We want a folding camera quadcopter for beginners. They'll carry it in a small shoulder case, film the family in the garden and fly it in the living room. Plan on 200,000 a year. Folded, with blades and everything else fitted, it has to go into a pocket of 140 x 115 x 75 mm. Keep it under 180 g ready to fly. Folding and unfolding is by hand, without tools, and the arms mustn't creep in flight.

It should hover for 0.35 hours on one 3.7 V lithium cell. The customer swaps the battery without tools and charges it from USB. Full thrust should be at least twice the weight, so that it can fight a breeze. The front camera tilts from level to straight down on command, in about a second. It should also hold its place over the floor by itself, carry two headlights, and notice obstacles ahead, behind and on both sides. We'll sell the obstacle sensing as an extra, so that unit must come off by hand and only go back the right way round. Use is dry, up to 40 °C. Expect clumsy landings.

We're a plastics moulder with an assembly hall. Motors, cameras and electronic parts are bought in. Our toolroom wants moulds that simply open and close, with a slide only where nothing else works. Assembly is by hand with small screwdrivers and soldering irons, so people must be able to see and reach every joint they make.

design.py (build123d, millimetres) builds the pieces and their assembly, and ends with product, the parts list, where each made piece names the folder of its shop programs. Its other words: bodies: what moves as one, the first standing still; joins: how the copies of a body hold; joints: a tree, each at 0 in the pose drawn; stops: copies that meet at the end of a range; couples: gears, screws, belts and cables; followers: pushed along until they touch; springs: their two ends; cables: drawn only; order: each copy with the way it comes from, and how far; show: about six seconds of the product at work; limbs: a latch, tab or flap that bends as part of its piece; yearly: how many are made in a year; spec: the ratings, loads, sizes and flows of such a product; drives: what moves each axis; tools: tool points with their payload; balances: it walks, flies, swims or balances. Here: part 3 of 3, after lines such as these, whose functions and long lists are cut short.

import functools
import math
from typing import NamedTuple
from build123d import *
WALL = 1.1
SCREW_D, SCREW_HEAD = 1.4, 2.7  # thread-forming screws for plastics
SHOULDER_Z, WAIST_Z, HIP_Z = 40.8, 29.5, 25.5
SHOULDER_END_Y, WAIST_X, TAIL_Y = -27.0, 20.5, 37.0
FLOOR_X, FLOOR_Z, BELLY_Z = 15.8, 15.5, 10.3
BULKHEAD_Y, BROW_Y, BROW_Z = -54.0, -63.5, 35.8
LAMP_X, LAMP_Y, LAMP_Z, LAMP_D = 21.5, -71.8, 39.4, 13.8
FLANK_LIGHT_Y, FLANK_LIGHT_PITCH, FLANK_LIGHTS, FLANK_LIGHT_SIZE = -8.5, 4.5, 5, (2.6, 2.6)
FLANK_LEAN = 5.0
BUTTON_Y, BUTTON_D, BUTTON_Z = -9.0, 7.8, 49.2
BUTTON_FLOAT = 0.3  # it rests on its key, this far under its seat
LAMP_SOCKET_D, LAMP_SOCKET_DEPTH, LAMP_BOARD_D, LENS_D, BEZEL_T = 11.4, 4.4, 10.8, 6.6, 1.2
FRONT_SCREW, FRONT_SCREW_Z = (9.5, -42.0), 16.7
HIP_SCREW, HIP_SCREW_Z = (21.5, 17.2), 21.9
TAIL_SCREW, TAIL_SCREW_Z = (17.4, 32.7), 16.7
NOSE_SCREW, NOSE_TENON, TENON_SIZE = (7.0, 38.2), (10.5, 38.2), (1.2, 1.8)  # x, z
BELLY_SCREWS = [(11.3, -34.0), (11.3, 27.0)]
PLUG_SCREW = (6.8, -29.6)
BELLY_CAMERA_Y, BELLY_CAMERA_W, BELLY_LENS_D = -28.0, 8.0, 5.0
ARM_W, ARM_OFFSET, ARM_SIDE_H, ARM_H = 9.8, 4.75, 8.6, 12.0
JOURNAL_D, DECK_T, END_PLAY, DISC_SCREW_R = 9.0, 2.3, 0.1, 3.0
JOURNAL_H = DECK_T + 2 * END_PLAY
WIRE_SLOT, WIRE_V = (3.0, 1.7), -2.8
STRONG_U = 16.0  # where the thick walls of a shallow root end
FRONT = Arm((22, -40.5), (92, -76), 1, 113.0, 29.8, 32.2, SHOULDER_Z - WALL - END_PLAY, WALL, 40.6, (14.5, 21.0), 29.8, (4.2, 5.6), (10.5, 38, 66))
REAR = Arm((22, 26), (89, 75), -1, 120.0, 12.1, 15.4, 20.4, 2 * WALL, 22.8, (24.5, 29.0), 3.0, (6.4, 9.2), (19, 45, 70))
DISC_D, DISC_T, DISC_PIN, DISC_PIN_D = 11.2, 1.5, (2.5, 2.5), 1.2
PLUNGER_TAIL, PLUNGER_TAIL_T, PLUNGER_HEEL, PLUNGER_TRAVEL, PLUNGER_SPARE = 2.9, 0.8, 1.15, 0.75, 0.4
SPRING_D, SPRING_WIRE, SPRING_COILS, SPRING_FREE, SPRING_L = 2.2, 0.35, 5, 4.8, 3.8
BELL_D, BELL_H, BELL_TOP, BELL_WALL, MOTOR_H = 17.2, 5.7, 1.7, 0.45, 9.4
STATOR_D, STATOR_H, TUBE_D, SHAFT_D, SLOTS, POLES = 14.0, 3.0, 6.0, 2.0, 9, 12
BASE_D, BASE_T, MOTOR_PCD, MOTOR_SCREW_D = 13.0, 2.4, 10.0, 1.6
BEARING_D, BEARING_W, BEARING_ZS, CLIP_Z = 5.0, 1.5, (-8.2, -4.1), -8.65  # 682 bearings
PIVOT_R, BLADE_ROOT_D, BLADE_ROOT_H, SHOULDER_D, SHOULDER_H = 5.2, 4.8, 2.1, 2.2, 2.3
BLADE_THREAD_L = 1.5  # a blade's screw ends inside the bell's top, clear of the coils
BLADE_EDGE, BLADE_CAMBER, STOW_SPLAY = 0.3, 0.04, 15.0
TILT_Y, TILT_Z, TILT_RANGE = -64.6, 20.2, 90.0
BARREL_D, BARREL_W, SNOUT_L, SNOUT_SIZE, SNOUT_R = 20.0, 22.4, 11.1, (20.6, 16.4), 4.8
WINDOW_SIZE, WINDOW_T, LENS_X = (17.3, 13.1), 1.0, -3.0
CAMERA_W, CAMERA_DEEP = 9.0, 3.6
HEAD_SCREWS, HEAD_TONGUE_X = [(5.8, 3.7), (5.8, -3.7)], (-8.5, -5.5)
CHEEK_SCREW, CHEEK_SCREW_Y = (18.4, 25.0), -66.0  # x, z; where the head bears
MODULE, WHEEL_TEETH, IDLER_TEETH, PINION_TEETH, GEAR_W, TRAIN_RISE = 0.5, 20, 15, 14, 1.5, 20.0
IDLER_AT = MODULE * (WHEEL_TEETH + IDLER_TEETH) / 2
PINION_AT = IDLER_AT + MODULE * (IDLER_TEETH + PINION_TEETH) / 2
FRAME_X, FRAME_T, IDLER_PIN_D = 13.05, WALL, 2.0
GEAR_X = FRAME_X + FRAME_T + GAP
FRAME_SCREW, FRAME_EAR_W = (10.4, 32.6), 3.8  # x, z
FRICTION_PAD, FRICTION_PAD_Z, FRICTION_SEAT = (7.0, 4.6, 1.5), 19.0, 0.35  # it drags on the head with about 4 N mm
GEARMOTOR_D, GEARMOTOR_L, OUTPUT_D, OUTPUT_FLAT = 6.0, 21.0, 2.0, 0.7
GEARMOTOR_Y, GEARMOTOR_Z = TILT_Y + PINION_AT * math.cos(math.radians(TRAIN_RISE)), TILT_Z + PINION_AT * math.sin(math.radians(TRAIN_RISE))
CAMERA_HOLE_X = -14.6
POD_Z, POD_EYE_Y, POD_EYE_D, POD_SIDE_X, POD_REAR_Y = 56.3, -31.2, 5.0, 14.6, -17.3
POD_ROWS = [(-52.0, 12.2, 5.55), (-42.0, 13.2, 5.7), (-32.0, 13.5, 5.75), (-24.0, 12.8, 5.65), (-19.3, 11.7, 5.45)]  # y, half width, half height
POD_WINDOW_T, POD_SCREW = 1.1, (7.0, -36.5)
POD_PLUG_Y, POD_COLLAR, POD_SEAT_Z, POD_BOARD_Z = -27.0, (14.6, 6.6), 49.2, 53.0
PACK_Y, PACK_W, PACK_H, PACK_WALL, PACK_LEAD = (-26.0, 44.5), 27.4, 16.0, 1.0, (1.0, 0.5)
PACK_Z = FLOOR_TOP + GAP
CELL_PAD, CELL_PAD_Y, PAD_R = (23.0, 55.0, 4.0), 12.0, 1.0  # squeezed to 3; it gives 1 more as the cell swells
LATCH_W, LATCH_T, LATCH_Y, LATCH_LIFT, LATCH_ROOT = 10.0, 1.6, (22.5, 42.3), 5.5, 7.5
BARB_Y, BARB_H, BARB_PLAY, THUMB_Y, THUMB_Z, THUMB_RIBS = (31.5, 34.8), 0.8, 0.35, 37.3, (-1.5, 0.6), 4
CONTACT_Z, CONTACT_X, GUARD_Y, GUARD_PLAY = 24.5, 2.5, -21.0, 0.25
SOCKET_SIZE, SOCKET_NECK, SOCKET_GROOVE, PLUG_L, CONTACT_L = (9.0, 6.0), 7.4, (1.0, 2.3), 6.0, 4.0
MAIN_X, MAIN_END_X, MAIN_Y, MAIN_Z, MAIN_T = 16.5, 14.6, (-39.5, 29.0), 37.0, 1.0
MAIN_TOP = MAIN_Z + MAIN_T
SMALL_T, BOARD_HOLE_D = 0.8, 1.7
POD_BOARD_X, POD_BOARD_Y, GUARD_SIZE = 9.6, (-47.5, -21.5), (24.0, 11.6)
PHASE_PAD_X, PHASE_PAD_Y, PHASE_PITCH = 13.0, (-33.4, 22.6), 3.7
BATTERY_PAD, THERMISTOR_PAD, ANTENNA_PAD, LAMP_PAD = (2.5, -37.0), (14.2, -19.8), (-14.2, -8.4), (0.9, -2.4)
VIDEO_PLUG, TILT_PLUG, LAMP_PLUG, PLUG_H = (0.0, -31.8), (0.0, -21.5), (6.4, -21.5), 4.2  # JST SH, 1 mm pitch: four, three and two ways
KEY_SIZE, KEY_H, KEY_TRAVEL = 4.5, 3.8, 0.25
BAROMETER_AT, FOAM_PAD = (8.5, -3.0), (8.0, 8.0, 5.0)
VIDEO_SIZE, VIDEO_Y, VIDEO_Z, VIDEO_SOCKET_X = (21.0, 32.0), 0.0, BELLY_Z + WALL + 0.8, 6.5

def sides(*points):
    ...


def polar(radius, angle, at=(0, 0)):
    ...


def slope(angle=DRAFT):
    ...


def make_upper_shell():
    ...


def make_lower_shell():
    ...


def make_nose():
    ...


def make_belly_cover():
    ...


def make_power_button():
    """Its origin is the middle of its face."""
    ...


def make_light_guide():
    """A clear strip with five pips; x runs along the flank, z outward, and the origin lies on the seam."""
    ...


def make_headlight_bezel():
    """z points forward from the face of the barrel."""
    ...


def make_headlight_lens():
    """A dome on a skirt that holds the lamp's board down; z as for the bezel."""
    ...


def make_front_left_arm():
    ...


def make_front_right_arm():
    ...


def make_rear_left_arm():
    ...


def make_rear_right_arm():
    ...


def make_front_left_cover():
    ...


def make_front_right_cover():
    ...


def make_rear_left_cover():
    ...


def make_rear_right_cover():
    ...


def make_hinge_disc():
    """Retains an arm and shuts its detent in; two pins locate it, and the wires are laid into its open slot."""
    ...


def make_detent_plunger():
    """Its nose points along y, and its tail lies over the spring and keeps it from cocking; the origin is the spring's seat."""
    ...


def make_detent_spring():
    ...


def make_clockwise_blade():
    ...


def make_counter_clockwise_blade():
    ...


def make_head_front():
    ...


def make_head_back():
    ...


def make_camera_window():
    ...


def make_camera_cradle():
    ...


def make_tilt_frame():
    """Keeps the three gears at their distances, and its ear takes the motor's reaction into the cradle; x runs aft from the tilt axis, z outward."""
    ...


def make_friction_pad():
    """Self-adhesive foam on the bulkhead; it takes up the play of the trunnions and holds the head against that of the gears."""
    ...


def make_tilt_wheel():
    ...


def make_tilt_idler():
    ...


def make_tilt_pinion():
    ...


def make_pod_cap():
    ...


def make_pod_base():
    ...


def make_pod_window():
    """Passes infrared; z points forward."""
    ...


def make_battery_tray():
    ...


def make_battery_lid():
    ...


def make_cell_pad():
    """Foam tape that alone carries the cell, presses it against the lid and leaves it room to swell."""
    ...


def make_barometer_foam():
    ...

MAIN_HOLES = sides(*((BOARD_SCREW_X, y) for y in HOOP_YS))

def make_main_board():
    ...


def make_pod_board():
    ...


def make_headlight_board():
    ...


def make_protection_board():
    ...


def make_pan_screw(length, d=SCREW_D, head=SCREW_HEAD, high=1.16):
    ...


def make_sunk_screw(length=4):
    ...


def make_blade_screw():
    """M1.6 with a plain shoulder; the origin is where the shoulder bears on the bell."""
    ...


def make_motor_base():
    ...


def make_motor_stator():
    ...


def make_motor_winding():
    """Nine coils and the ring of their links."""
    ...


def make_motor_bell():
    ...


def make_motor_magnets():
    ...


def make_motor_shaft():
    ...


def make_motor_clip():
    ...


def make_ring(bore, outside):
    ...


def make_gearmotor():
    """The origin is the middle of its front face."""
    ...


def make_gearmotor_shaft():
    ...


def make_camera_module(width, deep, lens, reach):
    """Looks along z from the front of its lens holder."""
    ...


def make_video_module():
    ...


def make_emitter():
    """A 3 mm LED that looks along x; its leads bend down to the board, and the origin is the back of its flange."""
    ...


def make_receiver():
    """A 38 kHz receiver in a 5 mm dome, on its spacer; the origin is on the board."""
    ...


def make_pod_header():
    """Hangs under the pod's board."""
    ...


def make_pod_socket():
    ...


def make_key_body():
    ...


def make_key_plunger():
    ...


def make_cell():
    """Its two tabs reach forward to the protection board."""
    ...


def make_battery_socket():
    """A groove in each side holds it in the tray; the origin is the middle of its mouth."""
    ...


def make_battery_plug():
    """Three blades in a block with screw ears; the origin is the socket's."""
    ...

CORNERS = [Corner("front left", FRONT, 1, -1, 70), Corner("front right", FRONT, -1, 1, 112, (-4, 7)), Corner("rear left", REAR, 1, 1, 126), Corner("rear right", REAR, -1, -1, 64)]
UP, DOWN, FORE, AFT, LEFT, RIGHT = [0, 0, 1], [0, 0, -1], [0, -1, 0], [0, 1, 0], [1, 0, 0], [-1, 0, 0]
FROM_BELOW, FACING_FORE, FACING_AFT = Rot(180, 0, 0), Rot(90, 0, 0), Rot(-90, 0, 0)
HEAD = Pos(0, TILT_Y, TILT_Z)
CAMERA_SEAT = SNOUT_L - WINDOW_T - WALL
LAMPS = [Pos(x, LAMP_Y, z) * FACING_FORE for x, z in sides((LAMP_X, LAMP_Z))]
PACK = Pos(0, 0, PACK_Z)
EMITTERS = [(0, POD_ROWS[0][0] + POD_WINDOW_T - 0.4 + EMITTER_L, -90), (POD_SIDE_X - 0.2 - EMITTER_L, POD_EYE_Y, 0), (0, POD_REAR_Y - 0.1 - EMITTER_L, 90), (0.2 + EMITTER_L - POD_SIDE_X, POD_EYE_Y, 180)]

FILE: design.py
def phase_pad(corner, k):
    return (corner.side * PHASE_PAD_X, PHASE_PAD_Y[corner.arm is REAR] + PHASE_PITCH * (k - 1))


def on_train(distance, x):
    return Location(Plane((x, *polar(distance, TRAIN_RISE, (TILT_Y, TILT_Z))), x_dir=AFT, z_dir=LEFT))


def on_flank(side):
    lean = slope(FLANK_LEAN)
    return Location(Plane((side * (WAIST_X - WALL - 0.02), FLANK_LIGHT_Y, WAIST_Z), x_dir=(0, side, 0), z_dir=(side, 0, lean)))


if __name__ == "__main__":
    disc, plunger, spring = make_hinge_disc(), make_detent_plunger(), make_detent_spring()
    clockwise, counter_clockwise = make_clockwise_blade(), make_counter_clockwise_blade()
    bezel, lens, lamp_board, guide, emitter = make_headlight_bezel(), make_headlight_lens(), make_headlight_board(), make_light_guide(), make_emitter()
    base, stator, winding, bell, magnets = make_motor_base(), make_motor_stator(), make_motor_winding(), make_motor_bell(), make_motor_magnets()
    shaft, clip, outer_ring, inner_ring = make_motor_shaft(), make_motor_clip(), make_ring(3.6, BEARING_D), make_ring(SHAFT_D, 3.5)
    short_screw, long_screw, tail_screw, sunk_screw = make_pan_screw(4), make_pan_screw(5), make_pan_screw(10), make_sunk_screw()
    motor_screw, blade_screw = make_pan_screw(3, MOTOR_SCREW_D, 3.2, 1.3), make_blade_screw()
    assembly = Compound(children=[
        Location() * make_lower_shell(),  # Lower shell-1
        Location() * make_upper_shell(),  # Upper shell-1
        Location() * make_nose(),  # Nose-1
        Location() * make_belly_cover(),  # Belly cover-1
        Pos(0, BUTTON_Y, BUTTON_Z) * make_power_button(),  # Power button-1
        *[on_flank(side) * guide for side in (1, -1)],  # Light guide
        *[lamp * bezel for lamp in LAMPS],  # Headlight bezel
        *[lamp * lens for lamp in LAMPS],  # Headlight lens
        *[lamp * Pos(0, 0, -LAMP_SOCKET_DEPTH) * lamp_board for lamp in LAMPS],  # Headlight board
        CORNERS[0].place * make_front_left_arm(),  # Front left arm-1
        CORNERS[1].place * make_front_right_arm(),  # Front right arm-1
        CORNERS[2].place * make_rear_left_arm(),  # Rear left arm-1
        CORNERS[3].place * make_rear_right_arm(),  # Rear right arm-1
        CORNERS[0].place * make_front_left_cover(),  # Front left cover-1
        CORNERS[1].place * make_front_right_cover(),  # Front right cover-1
        CORNERS[2].place * make_rear_left_cover(),  # Rear left cover-1
        CORNERS[3].place * make_rear_right_cover(),  # Rear right cover-1
        *[c.disc * disc for c in CORNERS],  # Hinge disc
        *[c.plunger * plunger for c in CORNERS],  # Detent plunger
        *[c.plunger * FACING_FORE * spring for c in CORNERS],  # Detent spring
        *[c.motor * base for c in CORNERS],  # Motor base
        *[c.motor * stator for c in CORNERS],  # Motor stator
        *[c.motor * winding for c in CORNERS],  # Motor winding
        *[c.motor * Pos(0, 0, z) * outer_ring for c in CORNERS for z in BEARING_ZS],  # Bearing outer ring
        *[c.rotor * Pos(0, 0, z) * inner_ring for c in CORNERS for z in BEARING_ZS],  # Bearing inner ring
        *[c.rotor * bell for c in CORNERS],  # Motor bell
        *[c.rotor * magnets for c in CORNERS],  # Motor magnets
        *[c.rotor * shaft for c in CORNERS],  # Motor shaft
        *[c.rotor * clip for c in CORNERS],  # Motor clip
        *[place * clockwise for c in CORNERS if c.spin < 0 for place in c.blades],  # Clockwise blade
        *[place * counter_clockwise for c in CORNERS if c.spin > 0 for place in c.blades],  # Counter-clockwise blade
        Location() * make_camera_cradle(),  # Camera cradle-1
        HEAD * make_head_front(),  # Head front-1
        HEAD * make_head_back(),  # Head back-1
        HEAD * Pos(0, WINDOW_T - SNOUT_L, 0) * FACING_FORE * make_camera_window(),  # Camera window-1
        HEAD * Pos(LENS_X, -CAMERA_SEAT, 0) * FACING_FORE * make_camera_module(CAMERA_W, CAMERA_DEEP, 6.6, 1.0),  # Nose camera-1
        Pos(0, BULKHEAD_Y + FRICTION_SEAT, FRICTION_PAD_Z) * FACING_FORE * make_friction_pad(),  # Friction pad-1
        on_train(0, FRAME_X) * make_tilt_frame(),  # Tilt frame-1
        on_train(0, GEAR_X) * make_tilt_wheel(),  # Tilt wheel-1
        on_train(IDLER_AT, GEAR_X) * make_tilt_idler(),  # Tilt idler-1
        on_train(PINION_AT, GEAR_X) * make_tilt_pinion(),  # Tilt pinion-1
        on_train(PINION_AT, FRAME_X) * make_gearmotor(),  # Gearmotor-1
        on_train(PINION_AT, FRAME_X) * make_gearmotor_shaft(),  # Gearmotor shaft-1
        Pos(0, 0, MAIN_Z) * make_main_board(),  # Main board-1
        Pos(*BAROMETER_AT, MAIN_TOP) * make_barometer_foam(),  # Barometer foam-1
        Pos(0, BUTTON_Y, MAIN_TOP) * make_key_body(),  # Power key-1
        Pos(0, BUTTON_Y, MAIN_TOP) * make_key_plunger(),  # Key plunger-1
        Pos(0, POD_PLUG_Y, MAIN_TOP) * make_pod_socket(),  # Pod socket-1
        Pos(0, PACK_Y[0], CONTACT_Z) * make_battery_plug(),  # Battery plug-1
        Pos(0, VIDEO_Y, VIDEO_Z) * make_video_module(),  # Video module-1
        Pos(0, BELLY_CAMERA_Y, BELLY_Z + WALL) * FROM_BELOW * make_camera_module(BELLY_CAMERA_W, FLOOR_Z - BELLY_Z - WALL - 0.3, BELLY_LENS_D, 0.9),  # Belly camera-1
        Location() * make_pod_base(),  # Pod base-1
        Location() * make_pod_cap(),  # Pod cap-1
        Pos(0, POD_ROWS[0][0] + POD_WINDOW_T + 0.2, POD_Z) * FACING_FORE * make_pod_window(),  # Pod window-1
        Pos(0, 0, POD_BOARD_Z) * make_pod_board(),  # Pod board-1
        *[Location((x, y, POD_Z), (0, 0, a)) * emitter for x, y, a in EMITTERS],  # Infrared emitter
        Pos(0, POD_EYE_Y, POD_BOARD_Z + SMALL_T) * make_receiver(),  # Infrared receiver-1
        Pos(0, POD_PLUG_Y, POD_BOARD_Z) * make_pod_header(),  # Pod header-1
        PACK * make_battery_tray(),  # Battery tray-1
        PACK * make_battery_lid(),  # Battery lid-1
        PACK * make_cell(),  # Cell-1
        PACK * Pos(0, CELL_PAD_Y, PACK_WALL) * make_cell_pad(),  # Cell pad-1
        PACK * Pos(0, GUARD_Y + SMALL_T, PACK_WALL + GUARD_SIZE[1] / 2) * FACING_FORE * make_protection_board(),  # Protection board-1
        Pos(0, PACK_Y[0], CONTACT_Z) * make_battery_socket(),  # Battery socket-1
        *[pivot * blade_screw for c in CORNERS for pivot in c.pivots],  # Blade screw
        *[c.motor * Pos(*polar(MOTOR_PCD / 2, a), -MOTOR_H - WALL) * FROM_BELOW * motor_screw for c in CORNERS for a in (0, 120, 240)],  # Motor screw
        *[c.at(*p) * FROM_BELOW * sunk_screw for c in CORNERS for p in c.arm.screws],  # Sunk screw
        *[Pos(x, y, BELLY_Z) * FROM_BELOW * sunk_screw for x, y in sides(*BELLY_SCREWS)],  # Sunk screw
        *[c.disc * Pos(u, 0, DISC_T) * long_screw for c in CORNERS for u in (DISC_SCREW_R, -DISC_SCREW_R)],  # Long screw
        *[Pos(x, CHEEK_SCREW_Y, z) * FACING_FORE * long_screw for x, z in sides(CHEEK_SCREW)],  # Long screw
        *[Pos(x, y, POD_BOARD_Z - WALL) * FROM_BELOW * long_screw for x, y in sides(POD_SCREW)],  # Long screw
        *[Pos(x, y, TAIL_SCREW_Z) * FROM_BELOW * tail_screw for x, y in sides(TAIL_SCREW)],  # Tail screw
        *[Pos(x, y, MAIN_TOP) * short_screw for x, y in MAIN_HOLES],  # Short screw
        *[Pos(*p) * FROM_BELOW * short_screw for p in sides((*FRONT_SCREW, FRONT_SCREW_Z), (*HIP_SCREW, HIP_SCREW_Z))],  # Short screw

        *[Pos(x, BULKHEAD_Y + WALL, z) * FACING_AFT * short_screw for x, z in sides(NOSE_SCREW)],  # Short screw
        *[HEAD * Pos(x, WALL, z) * FACING_AFT * short_screw for x, z in HEAD_SCREWS],  # Short screw
        *[Pos(x, y, CONTACT_Z + 3) * short_screw for x, y in sides(PLUG_SCREW)],  # Short screw
        Pos(FRAME_SCREW[0], BULKHEAD_Y + 1.2, FRAME_SCREW[1]) * FACING_AFT * short_screw,  # Short screw-15
    ])


# ---------------------------------------------------------------- the product


def copies(name, first, count=1):
    return [f"{name}-{first + k}" for k in range(count)]


def point(place):
    return [round(v, 3) for v in place.position]


def made(material, finish, *names):
    return {name: {"folder": name.lower().replace(" ", "_").replace("-", "_"), "material": material, "finish": finish} for name in names}


def thread(male, d, pitch, start, end):
    return {"male": male, "d": d, "pitch": pitch, "from": list(start), "to": list(end)}


def step(names, way=None, travel=20):
    return {"put": [names] if isinstance(names, str) else names, **({"from": way, "travel": travel} if way else {})}


def lead(d, finish, *corners, radius=None):
    """A cable along (body, point) corners, bent round each of them."""
    radius, points = radius or 3.3 * d, [Vector(p) for _, p in corners]
    ways = [(b - a).normalized() for a, b in zip(points, points[1:])]
    through = [(corners[0][0], points[0], ways[0])]
    for (body, _), p, before, after in zip(corners[1:], points[1:], ways, ways[1:]):
        reach = radius * math.tan(math.radians(before.get_angle(after)) / 2)
        through += [(body, p - before * reach, before), (body, p + after * reach, after)]
    through.append((corners[-1][0], points[-1], ways[-1]))
    return {"d": d, "finish": finish, "through": [[body, [round(v, 3) for v in p], [round(v, 4) for v in way]] for body, p, way in through]}


def on(body, *points):
    return [(body, p) for p in points]


def motor_lead(corner, k):
    """From the winding, along the channel and up through the journal; a loop to the main board gives the slack for folding."""
    arm, s, (shift, lift) = corner.arm, corner.side, TREFOIL[k]
    z, run, over = arm.bottom, arm.root_bottom + 1.9 + lift, arm.root_top + JOURNAL_H + DISC_T + 1.8 - lift
    path = [(arm.length - 5.6 - lift, -ARM_OFFSET, z + 7.6), (arm.length - 5.6 - lift, -ARM_OFFSET, z + 2.2 + lift), (arm.length - 11, -3.2, z + 2.2 + lift)]
    path += [(arm.knee[1] + 10, -3.2, run), (STRONG_U, -3.7 if arm is REAR else -3, run), (7, WIRE_V, run), (lift, WIRE_V, run), (lift, WIRE_V, over)]
    inside, (x, y) = on(corner.name + " arm", *(corner.at(u, v + shift, h).position for u, v, h in path)), phase_pad(corner, k)
    if arm is FRONT:
        return lead(0.7, PHASE_COLOURS[k], *inside, *on("frame", (s * (14 - shift), -44 - shift, over - 0.3), (x, y, over - 0.3), (x, y, MAIN_TOP)))
    riser, loop = 29.2 + 0.85 * k, MAIN_TOP + 2.8 + 0.85 * k
    return lead(0.7, PHASE_COLOURS[k], *inside, *on("frame", (s * 15.1, riser, over), (s * 14.9, riser, loop), (x, y, loop), (x, y, MAIN_TOP)))


def battery_lead(side):
    """Round the board's front edge and into its hole from above, where it is seen and soldered."""
    x, y, loop = side * BATTERY_PAD[0], BATTERY_PAD[1], MAIN_TOP + 5
    path = [(x, PACK_Y[0] - PLUG_L, CONTACT_Z), (x, y - 2, CONTACT_Z), (x, y - 10, 34), (x, y - 10, loop), (x, y, loop), (x, y, MAIN_TOP)]
    return lead(1.5, CORES[side < 0], *on("frame", *path))


def thermistor_lead():
    (x, y), loop = THERMISTOR_PAD, MAIN_TOP + 3
    path = [(0, PACK_Y[0] - PLUG_L, CONTACT_Z), (0, -35, CONTACT_Z), (0, -35, 29), (5.4, -40.6, 33), (5.4, -40.6, loop), (10.5, -28, loop), (x, y, loop), (x, y, MAIN_TOP)]
    return lead(0.5, CORES[3], *on("frame", *path))


def headlight_lead(side, k):
    """From its plug, round the pod's sleeve, forward under the roof and over the bulkhead into the barrel."""
    (x, y), shift, pad_z = LAMP_PLUG, 0.5 - k, LAMP_Z + LAMP_PAD[1]
    lamp = side * LAMP_X + 2 * shift * LAMP_PAD[0]
    path = [(x, y, PLUG_TOP), (x, y, PLUG_RUN + 0.3 - 0.6 * side * shift), (10, y, PLUG_RUN + 0.3 - 0.6 * side * shift), (10, -32.5, PLUG_RUN), (6.4, -37.5, PLUG_RUN - 0.3)]
    path += [(6.4, -46.5 - side * shift, 43.4), (LAMP_X - 1, -51 - side * shift, 43)]
    path = [(side * u + shift, v, z) for u, v, z in path]
    return lead(0.5, CORES[k], *on("frame", *path, (lamp, -57, 42.7), (lamp, -62.5, pad_z), (lamp, LAMP_Y + LAMP_SOCKET_DEPTH, pad_z)))


def tilt_lead(k):
    """From the motor's terminals, up and back round the pod's sleeve and the right headlight's plug, to the outer ways of its own."""
    x, end, y, z = TILT_PLUG[0] + 1 - 2 * k, FRAME_X - GEARMOTOR_L, GEARMOTOR_Y - 1 + 2 * k, PLUG_RUN + 0.6 - 0.6 * k
    inner, outer, behind = -6.4 + 0.7 * k, -9.8 + 0.7 * k, TILT_PLUG[1] + 4 - 0.7 * k
    path = [(end, y, GEARMOTOR_Z), (end - 2.4, y, GEARMOTOR_Z), (end - 2.4, y, 31), (inner, y, 37), (inner, -44, 41.5), (inner, -37, 41.5), (outer, -31, 42.2)]
    path += [(outer, -21, 43.4), (outer, behind, z), (x - 2, behind, z), (x, TILT_PLUG[1], z), (x, TILT_PLUG[1], PLUG_TOP)]
    return lead(0.5, CORES[k], *on("frame", *path))


def video_lead(k):
    """From its plug, down past the board's front edge between the battery's leads, and through the floor."""
    (x, y), shift = VIDEO_PLUG, 1.5 - k
    path = [(x, y, PLUG_TOP), (x, y, PLUG_RUN - 0.3), (x, -41.5, PLUG_RUN - 0.3), (x, -41.5, 23), (2.4, -41.5, 18), (2.4, -41.5, BELLY_RUN_Z)]
    path += [(2.4, -37.5, BELLY_RUN_Z), (VIDEO_SOCKET_X + 0.2, -34, BELLY_RUN_Z), (VIDEO_SOCKET_X + 0.3, VIDEO_FRONT, BELLY_RUN_Z)]
    return lead(0.5, CORES[k], *on("frame", *((u + 0.8 * shift, v, z) for u, v, z in path)))


def camera_lead():
    """Out through the right trunnion, where it twists, then through bulkhead and floor to the video module."""
    inside = on("camera head", (LENS_X + 1, TILT_Y - CAMERA_SEAT + CAMERA_DEEP, TILT_Z), (LENS_X + 1, TILT_Y, TILT_Z))
    path = [(CAMERA_HOLE_X, TILT_Y, TILT_Z), (CAMERA_HOLE_X, -48.5, TILT_Z), (-2.2, -48, TILT_Z - 1), (-2.2, -43, TILT_Z - 1.5)]
    path += [(-2.2, -38.5, BELLY_RUN_Z), (-VIDEO_SOCKET_X, -34, BELLY_RUN_Z), (-VIDEO_SOCKET_X, VIDEO_FRONT, BELLY_RUN_Z)]
    return lead(1.0, "black plastic", *inside, *on("frame", *path), radius=3.05)


PLUG_TOP, BELLY_RUN_Z, VIDEO_FRONT = MAIN_TOP + PLUG_H, VIDEO_Z + SMALL_T + 1.1, VIDEO_Y - VIDEO_SIZE[1] / 2
PLUG_RUN = MAIN_TOP + 7.2  # the leads clear the mated plugs, which stand 6.3 high and are not drawn
TREFOIL = [(-0.37, -0.22), (0.37, -0.22), (0, 0.42)]
CORES = ["red plastic", "black plastic", "yellow plastic", "white plastic"]
MOTOR = "brushless outrunner motor 1403, 4000 rpm/V, 3.7 V 4 A"
GEARMOTOR = "DC planetary gear motor 6 mm, 700:1, 3 V 0.1 A, 30 rpm, with a slip clutch of 15 N mm"
KEY = "tactile switch 4.5 x 4.5 x 3.8, 1.6 N, 50 mA"
SHELL_GREY, BLACK = "#55575b plastic", "#1b1b1d plastic"
PHASE_COLOURS = ["red plastic", "black plastic", "blue plastic"]
BLADE_SWING = 135  # until a blade meets the other

pieces = {
    **made("ABS", SHELL_GREY, "Upper shell", "Nose", "Lower shell", "Belly cover"),
    **made("ABS", BLACK, "Power button", "Camera cradle", "Head front", "Head back", "Tilt frame", "Battery tray", "Battery lid", "Headlight bezel"),
    **made("ABS", BLACK, *(f"{c.name.capitalize()} {part}" for c in CORNERS for part in ("arm", "cover"))),
    **made("ABS", "#2c2c2f plastic", "Pod base", "Pod cap"),
    **made("PA6", "#343436 plastic", "Clockwise blade", "Counter-clockwise blade"),
    **made("acetal (POM)", "white plastic", "Hinge disc", "Detent plunger", "Tilt wheel", "Tilt idler", "Tilt pinion"),
    **made("spring steel", "steel", "Detent spring"),
    **made("PC", "clear", "Headlight lens", "Light guide"),
    **made("PC", "#101014 plastic", "Pod window"),
    **made("acrylic", "clear", "Camera window"),
    **made("foam", "black foam", "Cell pad", "Barometer foam", "Friction pad"),
    **made("FR4", "green plastic", "Main board", "Pod board", "Protection board"),
    **made("FR4", "white plastic", "Headlight board"),
    "Motor base": {"bought": MOTOR, "material": "aluminium", "finish": "aluminium", "grams": 0.8,
                   "threads": [thread(False, MOTOR_SCREW_D, 0.35, (*p, -MOTOR_H), (*p, BASE_T - MOTOR_H)) for p in (polar(MOTOR_PCD / 2, a) for a in (0, 120, 240))]},
    "Motor stator": {"bought": MOTOR, "material": "steel", "finish": "blackened steel", "grams": 1.4},
    "Motor winding": {"bought": MOTOR, "material": "copper", "finish": "copper", "grams": 1.1},
    "Bearing outer ring": {"bought": MOTOR, "material": "steel", "finish": "steel", "grams": 0.1},
    "Bearing inner ring": {"bought": MOTOR, "material": "steel", "finish": "steel", "grams": 0.06},
    "Motor bell": {"bought": MOTOR, "material": "steel", "finish": "chrome", "grams": 2.9,
                   "threads": [thread(False, MOTOR_SCREW_D, 0.35, (x, 0, 0), (x, 0, -BELL_TOP)) for x in (PIVOT_R, -PIVOT_R)]},
    "Motor magnets": {"bought": MOTOR, "material": "NdFeB", "finish": "nickel", "grams": 0.9},
    "Motor shaft": {"bought": MOTOR, "material": "steel", "finish": "steel", "grams": 0.2},
    "Motor clip": {"bought": MOTOR, "material": "steel", "finish": "blackened steel", "grams": 0.02},
    "Gearmotor": {"bought": GEARMOTOR, "finish": "black plastic", "grams": 1.3},
    "Gearmotor shaft": {"bought": GEARMOTOR, "material": "steel", "finish": "steel", "grams": 0.1},
    "Nose camera": {"bought": "camera module 1080p, 3.3 V 0.1 A", "finish": "#14182a plastic", "grams": 1.0},
    "Belly camera": {"bought": "optical flow camera module, 3.3 V 0.03 A", "finish": "black plastic", "grams": 0.5},
    "Video module": {"bought": "Wi-Fi video module for two cameras, 3.3 V 0.3 A", "finish": "green plastic", "grams": 2.8},
    "Power key": {"bought": KEY, "finish": "steel", "grams": 0.1},
    "Key plunger": {"bought": KEY, "finish": "black plastic", "grams": 0.02},
    "Pod socket": {"bought": "pin socket connector 1 x 4, 2.54 mm, 3 A", "finish": "black plastic", "grams": 0.3},
    "Pod header": {"bought": "pin header connector 1 x 4 with long pins, 2.54 mm, 3 A", "finish": "black plastic", "grams": 0.3},
    "Infrared emitter": {"bought": "infrared LED 3 mm, 940 nm, 1.35 V, 0.1 A in pulses, 0.03 W", "finish": "#23232e plastic", "grams": 0.1},
    "Infrared receiver": {"bought": "infrared receiver module 38 kHz with amplifier and demodulator, 5 mm dome on a spacer, 3.3 V 1 mA", "finish": "black plastic", "grams": 0.3},
    "Battery plug": {"bought": "blade plug, 2 poles and a signal contact, polarised, 20 A", "finish": "black plastic", "grams": 0.8},
    "Battery socket": {"bought": "blade socket, 2 poles and a signal contact, polarised, 20 A", "finish": "black plastic", "grams": 0.7},
    "Cell": {"bought": "lithium polymer pouch cell 112558, 3.7 V 2000 mAh, 10 C", "finish": "aluminium", "grams": 34},
    "Blade screw": {"bought": "shoulder screw M1.6, thread 1.5 long, shoulder 2.2 x 2.3, cross recess, with locking patch", "material": "steel", "finish": "nickel", "grams": 0.15,
                    "threads": [thread(True, MOTOR_SCREW_D, 0.35, (0, 0, 0), (0, 0, -BLADE_THREAD_L))]},
    "Motor screw": {"bought": "ISO7045 M1.6x3"},  # bought with a locking patch, which the name leaves out
    "Short screw": {"bought": "TAPPING 1.4x4"},
    "Long screw": {"bought": "TAPPING 1.4x5"},
    "Tail screw": {"bought": "TAPPING 1.4x10"},
    "Sunk screw": {"bought": "countersunk screw for plastics 1.4x4", "material": "steel", "finish": "blackened steel", "grams": 0.05,
                   "threads": [thread(True, SCREW_D, -0.45, (0, 0, -0.65), (0, 0, -4))]},
}

bodies = {
    "frame": ["Lower shell-1"],
    "camera head": ["Head front-1", "Head back-1", "Camera window-1", "Nose camera-1", "Tilt wheel-1", *copies("Short screw", 11, 2)],
    "idler": ["Tilt idler-1"],
    "pinion": ["Tilt pinion-1", "Gearmotor shaft-1"],
    "button": ["Power button-1"],
    "key": ["Key plunger-1"],
    "battery": ["Battery tray-1", "Battery lid-1", "Cell-1", "Cell pad-1", "Protection board-1", "Battery socket-1"],
}
joints = [
    {"name": "camera tilt", "type": "hinge", "on": "frame", "moves": "camera head", "at": point(HEAD), "axis": LEFT, "range": [0, TILT_RANGE],
     "holds_by": ["Friction pad-1", "Head back-1"]},
    {"name": "idler", "type": "hinge", "on": "frame", "moves": "idler", "at": point(on_train(IDLER_AT, GEAR_X)), "axis": LEFT},
    {"name": "pinion", "type": "hinge", "on": "frame", "moves": "pinion", "at": point(on_train(PINION_AT, GEAR_X)), "axis": LEFT},
    {"name": "power button", "type": "slide", "on": "frame", "moves": "button", "at": [0, BUTTON_Y, BUTTON_Z], "axis": DOWN, "range": [-BUTTON_FLOAT, KEY_TRAVEL], "holds_by": "hand"},  # the key's dome returns it
    {"name": "power key", "type": "slide", "on": "frame", "moves": "key", "at": [0, BUTTON_Y, MAIN_TOP], "axis": DOWN, "range": [0, KEY_TRAVEL]},
    {"name": "battery", "type": "slide", "on": "frame", "moves": "battery", "at": [0, 0, CONTACT_Z], "axis": AFT, "range": [0, TAIL_Y - PACK_Y[0]], "comes_out": True,
     "after": {"battery latch": LATCH_LIFT}, "holds_by": ["battery latch", "Lower shell-1"]},
]
limbs = [{"name": "battery latch", "of": "Battery tray-1", "box": [[-LATCH_W / 2 - 0.4, LATCH_Y[0] + 0.3, THUMB_Z[0] - 1], [LATCH_W / 2 + 0.4, LATCH_Y[1] + 0.4, 2]],
          "at": [0, LATCH_Y[0] + 0.3, PACK_Z + LATCH_T / 2], "axis": LEFT, "range": [0, LATCH_LIFT]}]
stops = [
    {"joint": "power button", "at": -BUTTON_FLOAT, "between": ["Power button-1", "Upper shell-1"]},
    {"joint": "power button", "at": KEY_TRAVEL, "between": ["Power button-1", "Key plunger-1"]},
    {"joint": "power key", "at": KEY_TRAVEL, "between": ["Key plunger-1", "Power key-1"]},
    {"joint": "camera tilt", "at": 0, "between": ["Head back-1", "Lower shell-1"]},
    {"joint": "camera tilt", "at": TILT_RANGE, "between": ["Head front-1", "Lower shell-1"]},
    {"joint": "battery", "at": 0, "between": ["Battery tray-1", "Lower shell-1"]},
    {"joint": "battery latch", "at": LATCH_LIFT, "between": ["battery latch", "Battery lid-1"]},
]
drives = [{"joint": "camera tilt", "by": ["Gearmotor-1", "Gearmotor shaft-1"], "rated": 0.012, "peak": 0.02, "speed": 90}]
followers = [{"joint": "power key", "between": ["Key plunger-1", "Power button-1"], "toward": -1}]
springs, arm_steps, blade_steps = [], [], []


def stowed(corner):
    """Rotor and blades turned to lie along the arm, a little outward of it."""
    along = 90 + corner.side * (corner.arm.heading - 90) + 180 + STOW_SPLAY * corner.hand
    turn = (along + 90 - corner.angle + 180) % 360 - 180
    return {f"{corner.name} rotor": corner.spin * turn, f"{corner.name} blade 1": -90 - corner.swings[0], f"{corner.name} blade 2": 90 - corner.swings[1]}


def folded(corner):
    return {f"{corner.name} fold": corner.arm.fold}


for n, c in enumerate(CORNERS):
    title, arm, rotor = c.name.capitalize(), f"{c.name} arm", f"{c.name} rotor"
    fixed = [f"Motor base-{n + 1}", f"Motor stator-{n + 1}", f"Motor winding-{n + 1}", *copies("Bearing outer ring", 2 * n + 1, 2)]
    turning = [f"Motor bell-{n + 1}", f"Motor magnets-{n + 1}", f"Motor shaft-{n + 1}", f"Motor clip-{n + 1}", *copies("Bearing inner ring", 2 * n + 1, 2)]
    motor_screws, disc_screws = copies("Motor screw", 3 * n + 1, 3), copies("Long screw", 2 * n + 1, 2)
    sunk_screws = copies("Sunk screw", 1 + sum(len(other.arm.screws) for other in CORNERS[:n]), len(c.arm.screws))
    detent, nose, coil = f"{c.name} detent", f"Detent plunger-{n + 1}", f"Detent spring-{n + 1}"
    blades, blade_screws = copies("Counter-clockwise blade" if c.spin > 0 else "Clockwise blade", 1 + 2 * (n // 2), 2), copies("Blade screw", 2 * n + 1, 2)
    bodies[arm] = [f"{title} arm-1", f"{title} cover-1", f"Hinge disc-{n + 1}", coil, *fixed, *motor_screws, *sunk_screws, *disc_screws]
    bodies[detent] = [nose]
    bodies[rotor] = [*turning, *blade_screws]
    first = {**stowed(CORNERS[n + 2]), **folded(CORNERS[n + 2])} if c.arm is FRONT else {}
    joints.append({"name": f"{c.name} fold", "type": "hinge", "on": "frame", "moves": arm, "at": point(c.at(0, 0, c.arm.deck)), "axis": [0, 0, c.hand], "range": [0, c.arm.fold],
                   "after": {**first, **stowed(c)}, "holds_by": [nose, "Lower shell-1"]})
    joints.append({"name": rotor, "type": "hinge", "on": arm, "moves": rotor, "at": point(c.motor), "axis": [0, 0, c.spin]})
    drives.append({"joint": rotor, "by": [fixed[1], turning[1]], "rated": 0.006, "peak": 0.009, "speed": 72000})
    stops += [{"joint": f"{c.name} fold", "at": 0, "between": [f"{title} arm-1", "Lower shell-1"]},
              {"joint": f"{c.name} fold", "at": c.arm.fold, "between": [f"{title} arm-1", "Upper shell-1" if c.arm is FRONT else "Camera cradle-1"]}]
    joints.append({"name": detent, "type": "slide", "on": arm, "moves": detent, "at": point(c.plunger), "axis": [round(v, 4) for v in -c.plunger.y_axis.direction], "range": [0, PLUNGER_TRAVEL]})
    followers.append({"joint": detent, "between": [nose, "Lower shell-1"], "toward": -1})
    springs.append({"copy": coil, "from": [arm, point(c.plunger * Pos(0, -SPRING_L, 0))], "to": [detent, point(c.plunger)]})
    # A blade swings free; the rotor's spin pulls it straight
    for k, (blade, pivot, swing) in enumerate(zip(blades, c.pivots, c.swings)):
        name = f"{c.name} blade {k + 1}"
        bodies[name] = [blade]
        joints.append({"name": name, "type": "hinge", "on": rotor, "moves": name, "at": point(pivot), "axis": UP, "range": [-BLADE_SWING - swing, BLADE_SWING - swing], "holds_by": "load"})
    arm_steps += [
        {"group": arm, "steps": [step(f"{title} arm-1"), step(fixed + turning, UP), step(motor_screws, DOWN), step(f"{title} cover-1", DOWN), step(sunk_screws, DOWN),
                                 step(coil, UP), {"put": [nose], "path": [[0, 0, 1], [round(10 * v, 3) for v in c.plunger.y_axis.direction]]}]},
        step(f"@{arm}", DOWN, 40), step(f"Hinge disc-{n + 1}", UP, 30), step(disc_screws, UP, 30),
    ]
    blade_steps += [step(blades, UP), step(blade_screws, UP)]

order = [
    step("Lower shell-1"),
    *arm_steps,
    {"group": "camera", "steps": [
        step("Head front-1"), step("Camera window-1", FORE), step("Nose camera-1", AFT), step("Head back-1", AFT), step(copies("Short screw", 11, 2), AFT),
        step("Tilt frame-1", LEFT), step(["Gearmotor-1", "Gearmotor shaft-1"], RIGHT, 30), step("Tilt wheel-1", LEFT), step("Tilt pinion-1", LEFT), step("Tilt idler-1", LEFT),
        step("Camera cradle-1", FORE, 30), step("Short screw-15", AFT)]},
    step("Friction pad-1", FORE, 30), step("@camera", FORE, 40), step(copies("Long screw", 9, 2), FORE),
    {"group": "nose", "steps": [step("Nose-1"), *(step(copies(f"Headlight {part}", 1, 2), FORE) for part in ("board", "lens", "bezel"))]},
    step("@nose", FORE, 30), step(copies("Short screw", 9, 2), AFT, 10),
    {"put": ["Battery plug-1"], "path": [[0, -3.5, 0], [0, 0, 30]]}, step(copies("Short screw", 13, 2), UP, 30),
    {"group": "main board", "steps": [step("Main board-1"), step(["Power key-1", "Key plunger-1"], UP), step("Pod socket-1", UP), step("Barometer foam-1", UP)]},
    step("@main board", UP), step(copies("Short screw", 1, 4), UP),
    {"group": "upper shell", "steps": [step("Upper shell-1"), step(copies("Light guide", 1, 2), DOWN), step("Power button-1", DOWN, 30)]},
    step("@upper shell", UP, 30), step(copies("Short screw", 5, 4) + copies("Tail screw", 1, 2), DOWN, 30),
    {"group": "belly", "steps": [step("Belly cover-1"), step("Video module-1", UP), step("Belly camera-1", UP)]},
    step("@belly", DOWN), step(copies("Sunk screw", 1 + sum(len(c.arm.screws) for c in CORNERS), 4), DOWN),
    *blade_steps,
    {"group": "pod", "steps": [
        step("Pod base-1"),
        {"group": "pod board", "steps": [step("Pod board-1"), step(copies("Infrared emitter", 1, 4), UP), step("Infrared receiver-1", UP), step("Pod header-1", DOWN)]},
        step("@pod board", UP, 30), step("Pod cap-1", UP), step(copies("Long screw", 11, 2), DOWN), step("Pod window-1", FORE)]},
    step("@pod", UP, 30),
    {"group": "battery", "steps": [
        step("Battery tray-1"), step("Cell pad-1", UP),
        {"group": "cell", "steps": [step("Protection board-1"), step("Battery socket-1", FORE), step("Cell-1", AFT)]},
        step("@cell", UP), step("Battery lid-1", UP)]},
    step("@battery", AFT, 75),
]

# Rails: the cell gives 3.7 V, 4.6 A in a hover, 13 A at full power and 16 A while the rotors speed up, through its protection board (20 A fuse; cut-off at 33 A,
#   and at 22 A or more with a hot board and the weakest chip), the blade socket and plug, and two 20 AWG leads to the main board. The third blade and a thin lead bring
#   the pack's thermistor to the controller, which warns and lands when it is hot. Out of the craft, the kit's USB lead charges it through the socket.
#   The power key carries no load: it starts two 3.3 V regulators (0.6 A each), one for controller, radio, sensors, tilt and pod, one for the video module.
# Rotor motors, 4 A each: a bridge of six transistors in each corner of the main board; three 28 AWG leads through arm and hinge. They have no sensors or brakes;
#   a bridge's controller switches it off when the back EMF of a held rotor fails.
# Tilt motor, 0.1 A: a bridge of four transistors on the 3.3 V rail, two leads in a three-way plug. Headlights, 33 mA each and 56 at most on a full cell: one low-side switch, two leads and a two-way plug each.
# Video module, 0.3 A with its cameras: four leads for supply and serial link. Each camera has its own multi-core lead to it.
# Pod, 3.3 V 0.1 A in pulses: the pin header. Inertial sensor, barometer and flank lights sit on the main board.
# Stopping: the handset or the power key drops the throttle signals; pulling the battery isolates all.
cables = [
    *(motor_lead(c, k) for c in CORNERS for k in range(3)),
    *(battery_lead(side) for side in (1, -1)),
    thermistor_lead(),
    *(headlight_lead(side, k) for side in (1, -1) for k in range(2)),
    *(tilt_lead(k) for k in range(2)),
    *(video_lead(k) for k in range(4)),
    camera_lead(),
    lead(0.6, "black plastic", *on("frame", (0, BELLY_CAMERA_Y + BELLY_CAMERA_W / 2, BELLY_RUN_Z), (0, VIDEO_FRONT, BELLY_RUN_Z))),
    # Quarter-wave antennas of radio and video module, each glued to its shell at the tip
    lead(0.5, "white plastic", *on("frame", (*ANTENNA_PAD, MAIN_TOP), (*ANTENNA_PAD, 43), (ANTENNA_PAD[0] + 1, 17, 45.75))),
    lead(0.5, "white plastic", *on("frame", (-9, -VIDEO_FRONT, VIDEO_Z + 0.4), (-9, 23, VIDEO_Z + 0.4), (0, 24, VIDEO_Z), (8, 32, BELLY_Z + WALL + 0.25))),
]

REVS = 1080
front, rear = CORNERS[:2], CORNERS[2:]
spun = {f"{c.name} rotor": 2 * REVS for c in CORNERS}
show = [
    {"light": True, "seconds": 0.3},
    {"move": {name: REVS for name in spun} | {"camera tilt": TILT_RANGE}, "seconds": 1.5, "steady": True},
    {"move": spun | {"camera tilt": 0}, "seconds": 1.5, "steady": True},
    {"move": {name: spun.get(name, 0) + angle for c in CORNERS for name, angle in stowed(c).items()}, "seconds": 0.9},
    {"move": {name: angle for c in rear for name, angle in folded(c).items()}, "seconds": 0.9},
    {"move": {name: angle for c in front for name, angle in folded(c).items()}, "seconds": 0.9},
]

product = {
    "name": "Folding camera quadcopter",
    "yearly": 200000,
    "pieces": pieces,
    "bodies": bodies,
    "joins": [
        *([f"Headlight {part}-{k}", "Nose-1", "glue"] for part in ("board", "bezel") for k in (1, 2)),
        *([f"Light guide-{k}", "Upper shell-1", "glue"] for k in (1, 2)),
        ["Camera window-1", "Head front-1", "glue"], ["Nose camera-1", "Head front-1", "glue"], ["Gearmotor-1", "Tilt frame-1", "glue"],
        ["Tilt wheel-1", "Head front-1", "press"], ["Tilt pinion-1", "Gearmotor shaft-1", "press"], ["Friction pad-1", "Lower shell-1", "glue"],
        ["Power key-1", "Main board-1", "solder"], ["Pod socket-1", "Main board-1", "solder"], ["Barometer foam-1", "Main board-1", "glue"],
        ["Video module-1", "Belly cover-1", "glue"], ["Belly camera-1", "Belly cover-1", "glue"],
        *([name, "Pod board-1", "solder"] for name in (*copies("Infrared emitter", 1, 4), "Infrared receiver-1", "Pod header-1")),
        ["Pod window-1", "Pod base-1", "glue"], ["Pod base-1", "Upper shell-1", "snap"],
        ["Pod header-1", "Pod socket-1", "press"],  # a plug: the socket's spring contacts grip the pins with about 2 N
        ["Battery socket-1", "Protection board-1", "solder"], ["Cell-1", "Protection board-1", "solder"], ["Cell pad-1", "Battery tray-1", "glue"],
        ["Battery lid-1", "Battery tray-1", "weld"],  # ultrasonic; the ridge that melts in it is not drawn
    ],
    "joints": joints,
    "limbs": limbs,
    "followers": followers,
    "springs": springs,
    "stops": stops,
    "couples": [
        {"follows": "idler", "drive": "camera tilt", "ratio": -WHEEL_TEETH / IDLER_TEETH, "between": ["Tilt idler-1", "Tilt wheel-1"]},
        {"follows": "pinion", "drive": "idler", "ratio": -IDLER_TEETH / PINION_TEETH, "between": ["Tilt pinion-1", "Tilt idler-1"]},
    ],
    "drives": drives,
    "tools": [{"on": "Head front-1", "at": [LENS_X, TILT_Y - SNOUT_L, TILT_Z], "payload_kg": 0}],
    "balances": True,
    "cables": cables,
    "order": order,
    "show": show,
    "spec": {
        "grams": 160,
        "volts": 3.7,
        "run_hours": 0.35,
        "loads": [{"on": bell, "newtons": 0.9, "way": UP} for bell in ("Motor bell-1", "Motor bell-3")],  # full thrust, on a front and a rear arm; the right ones mirror them
    },
}
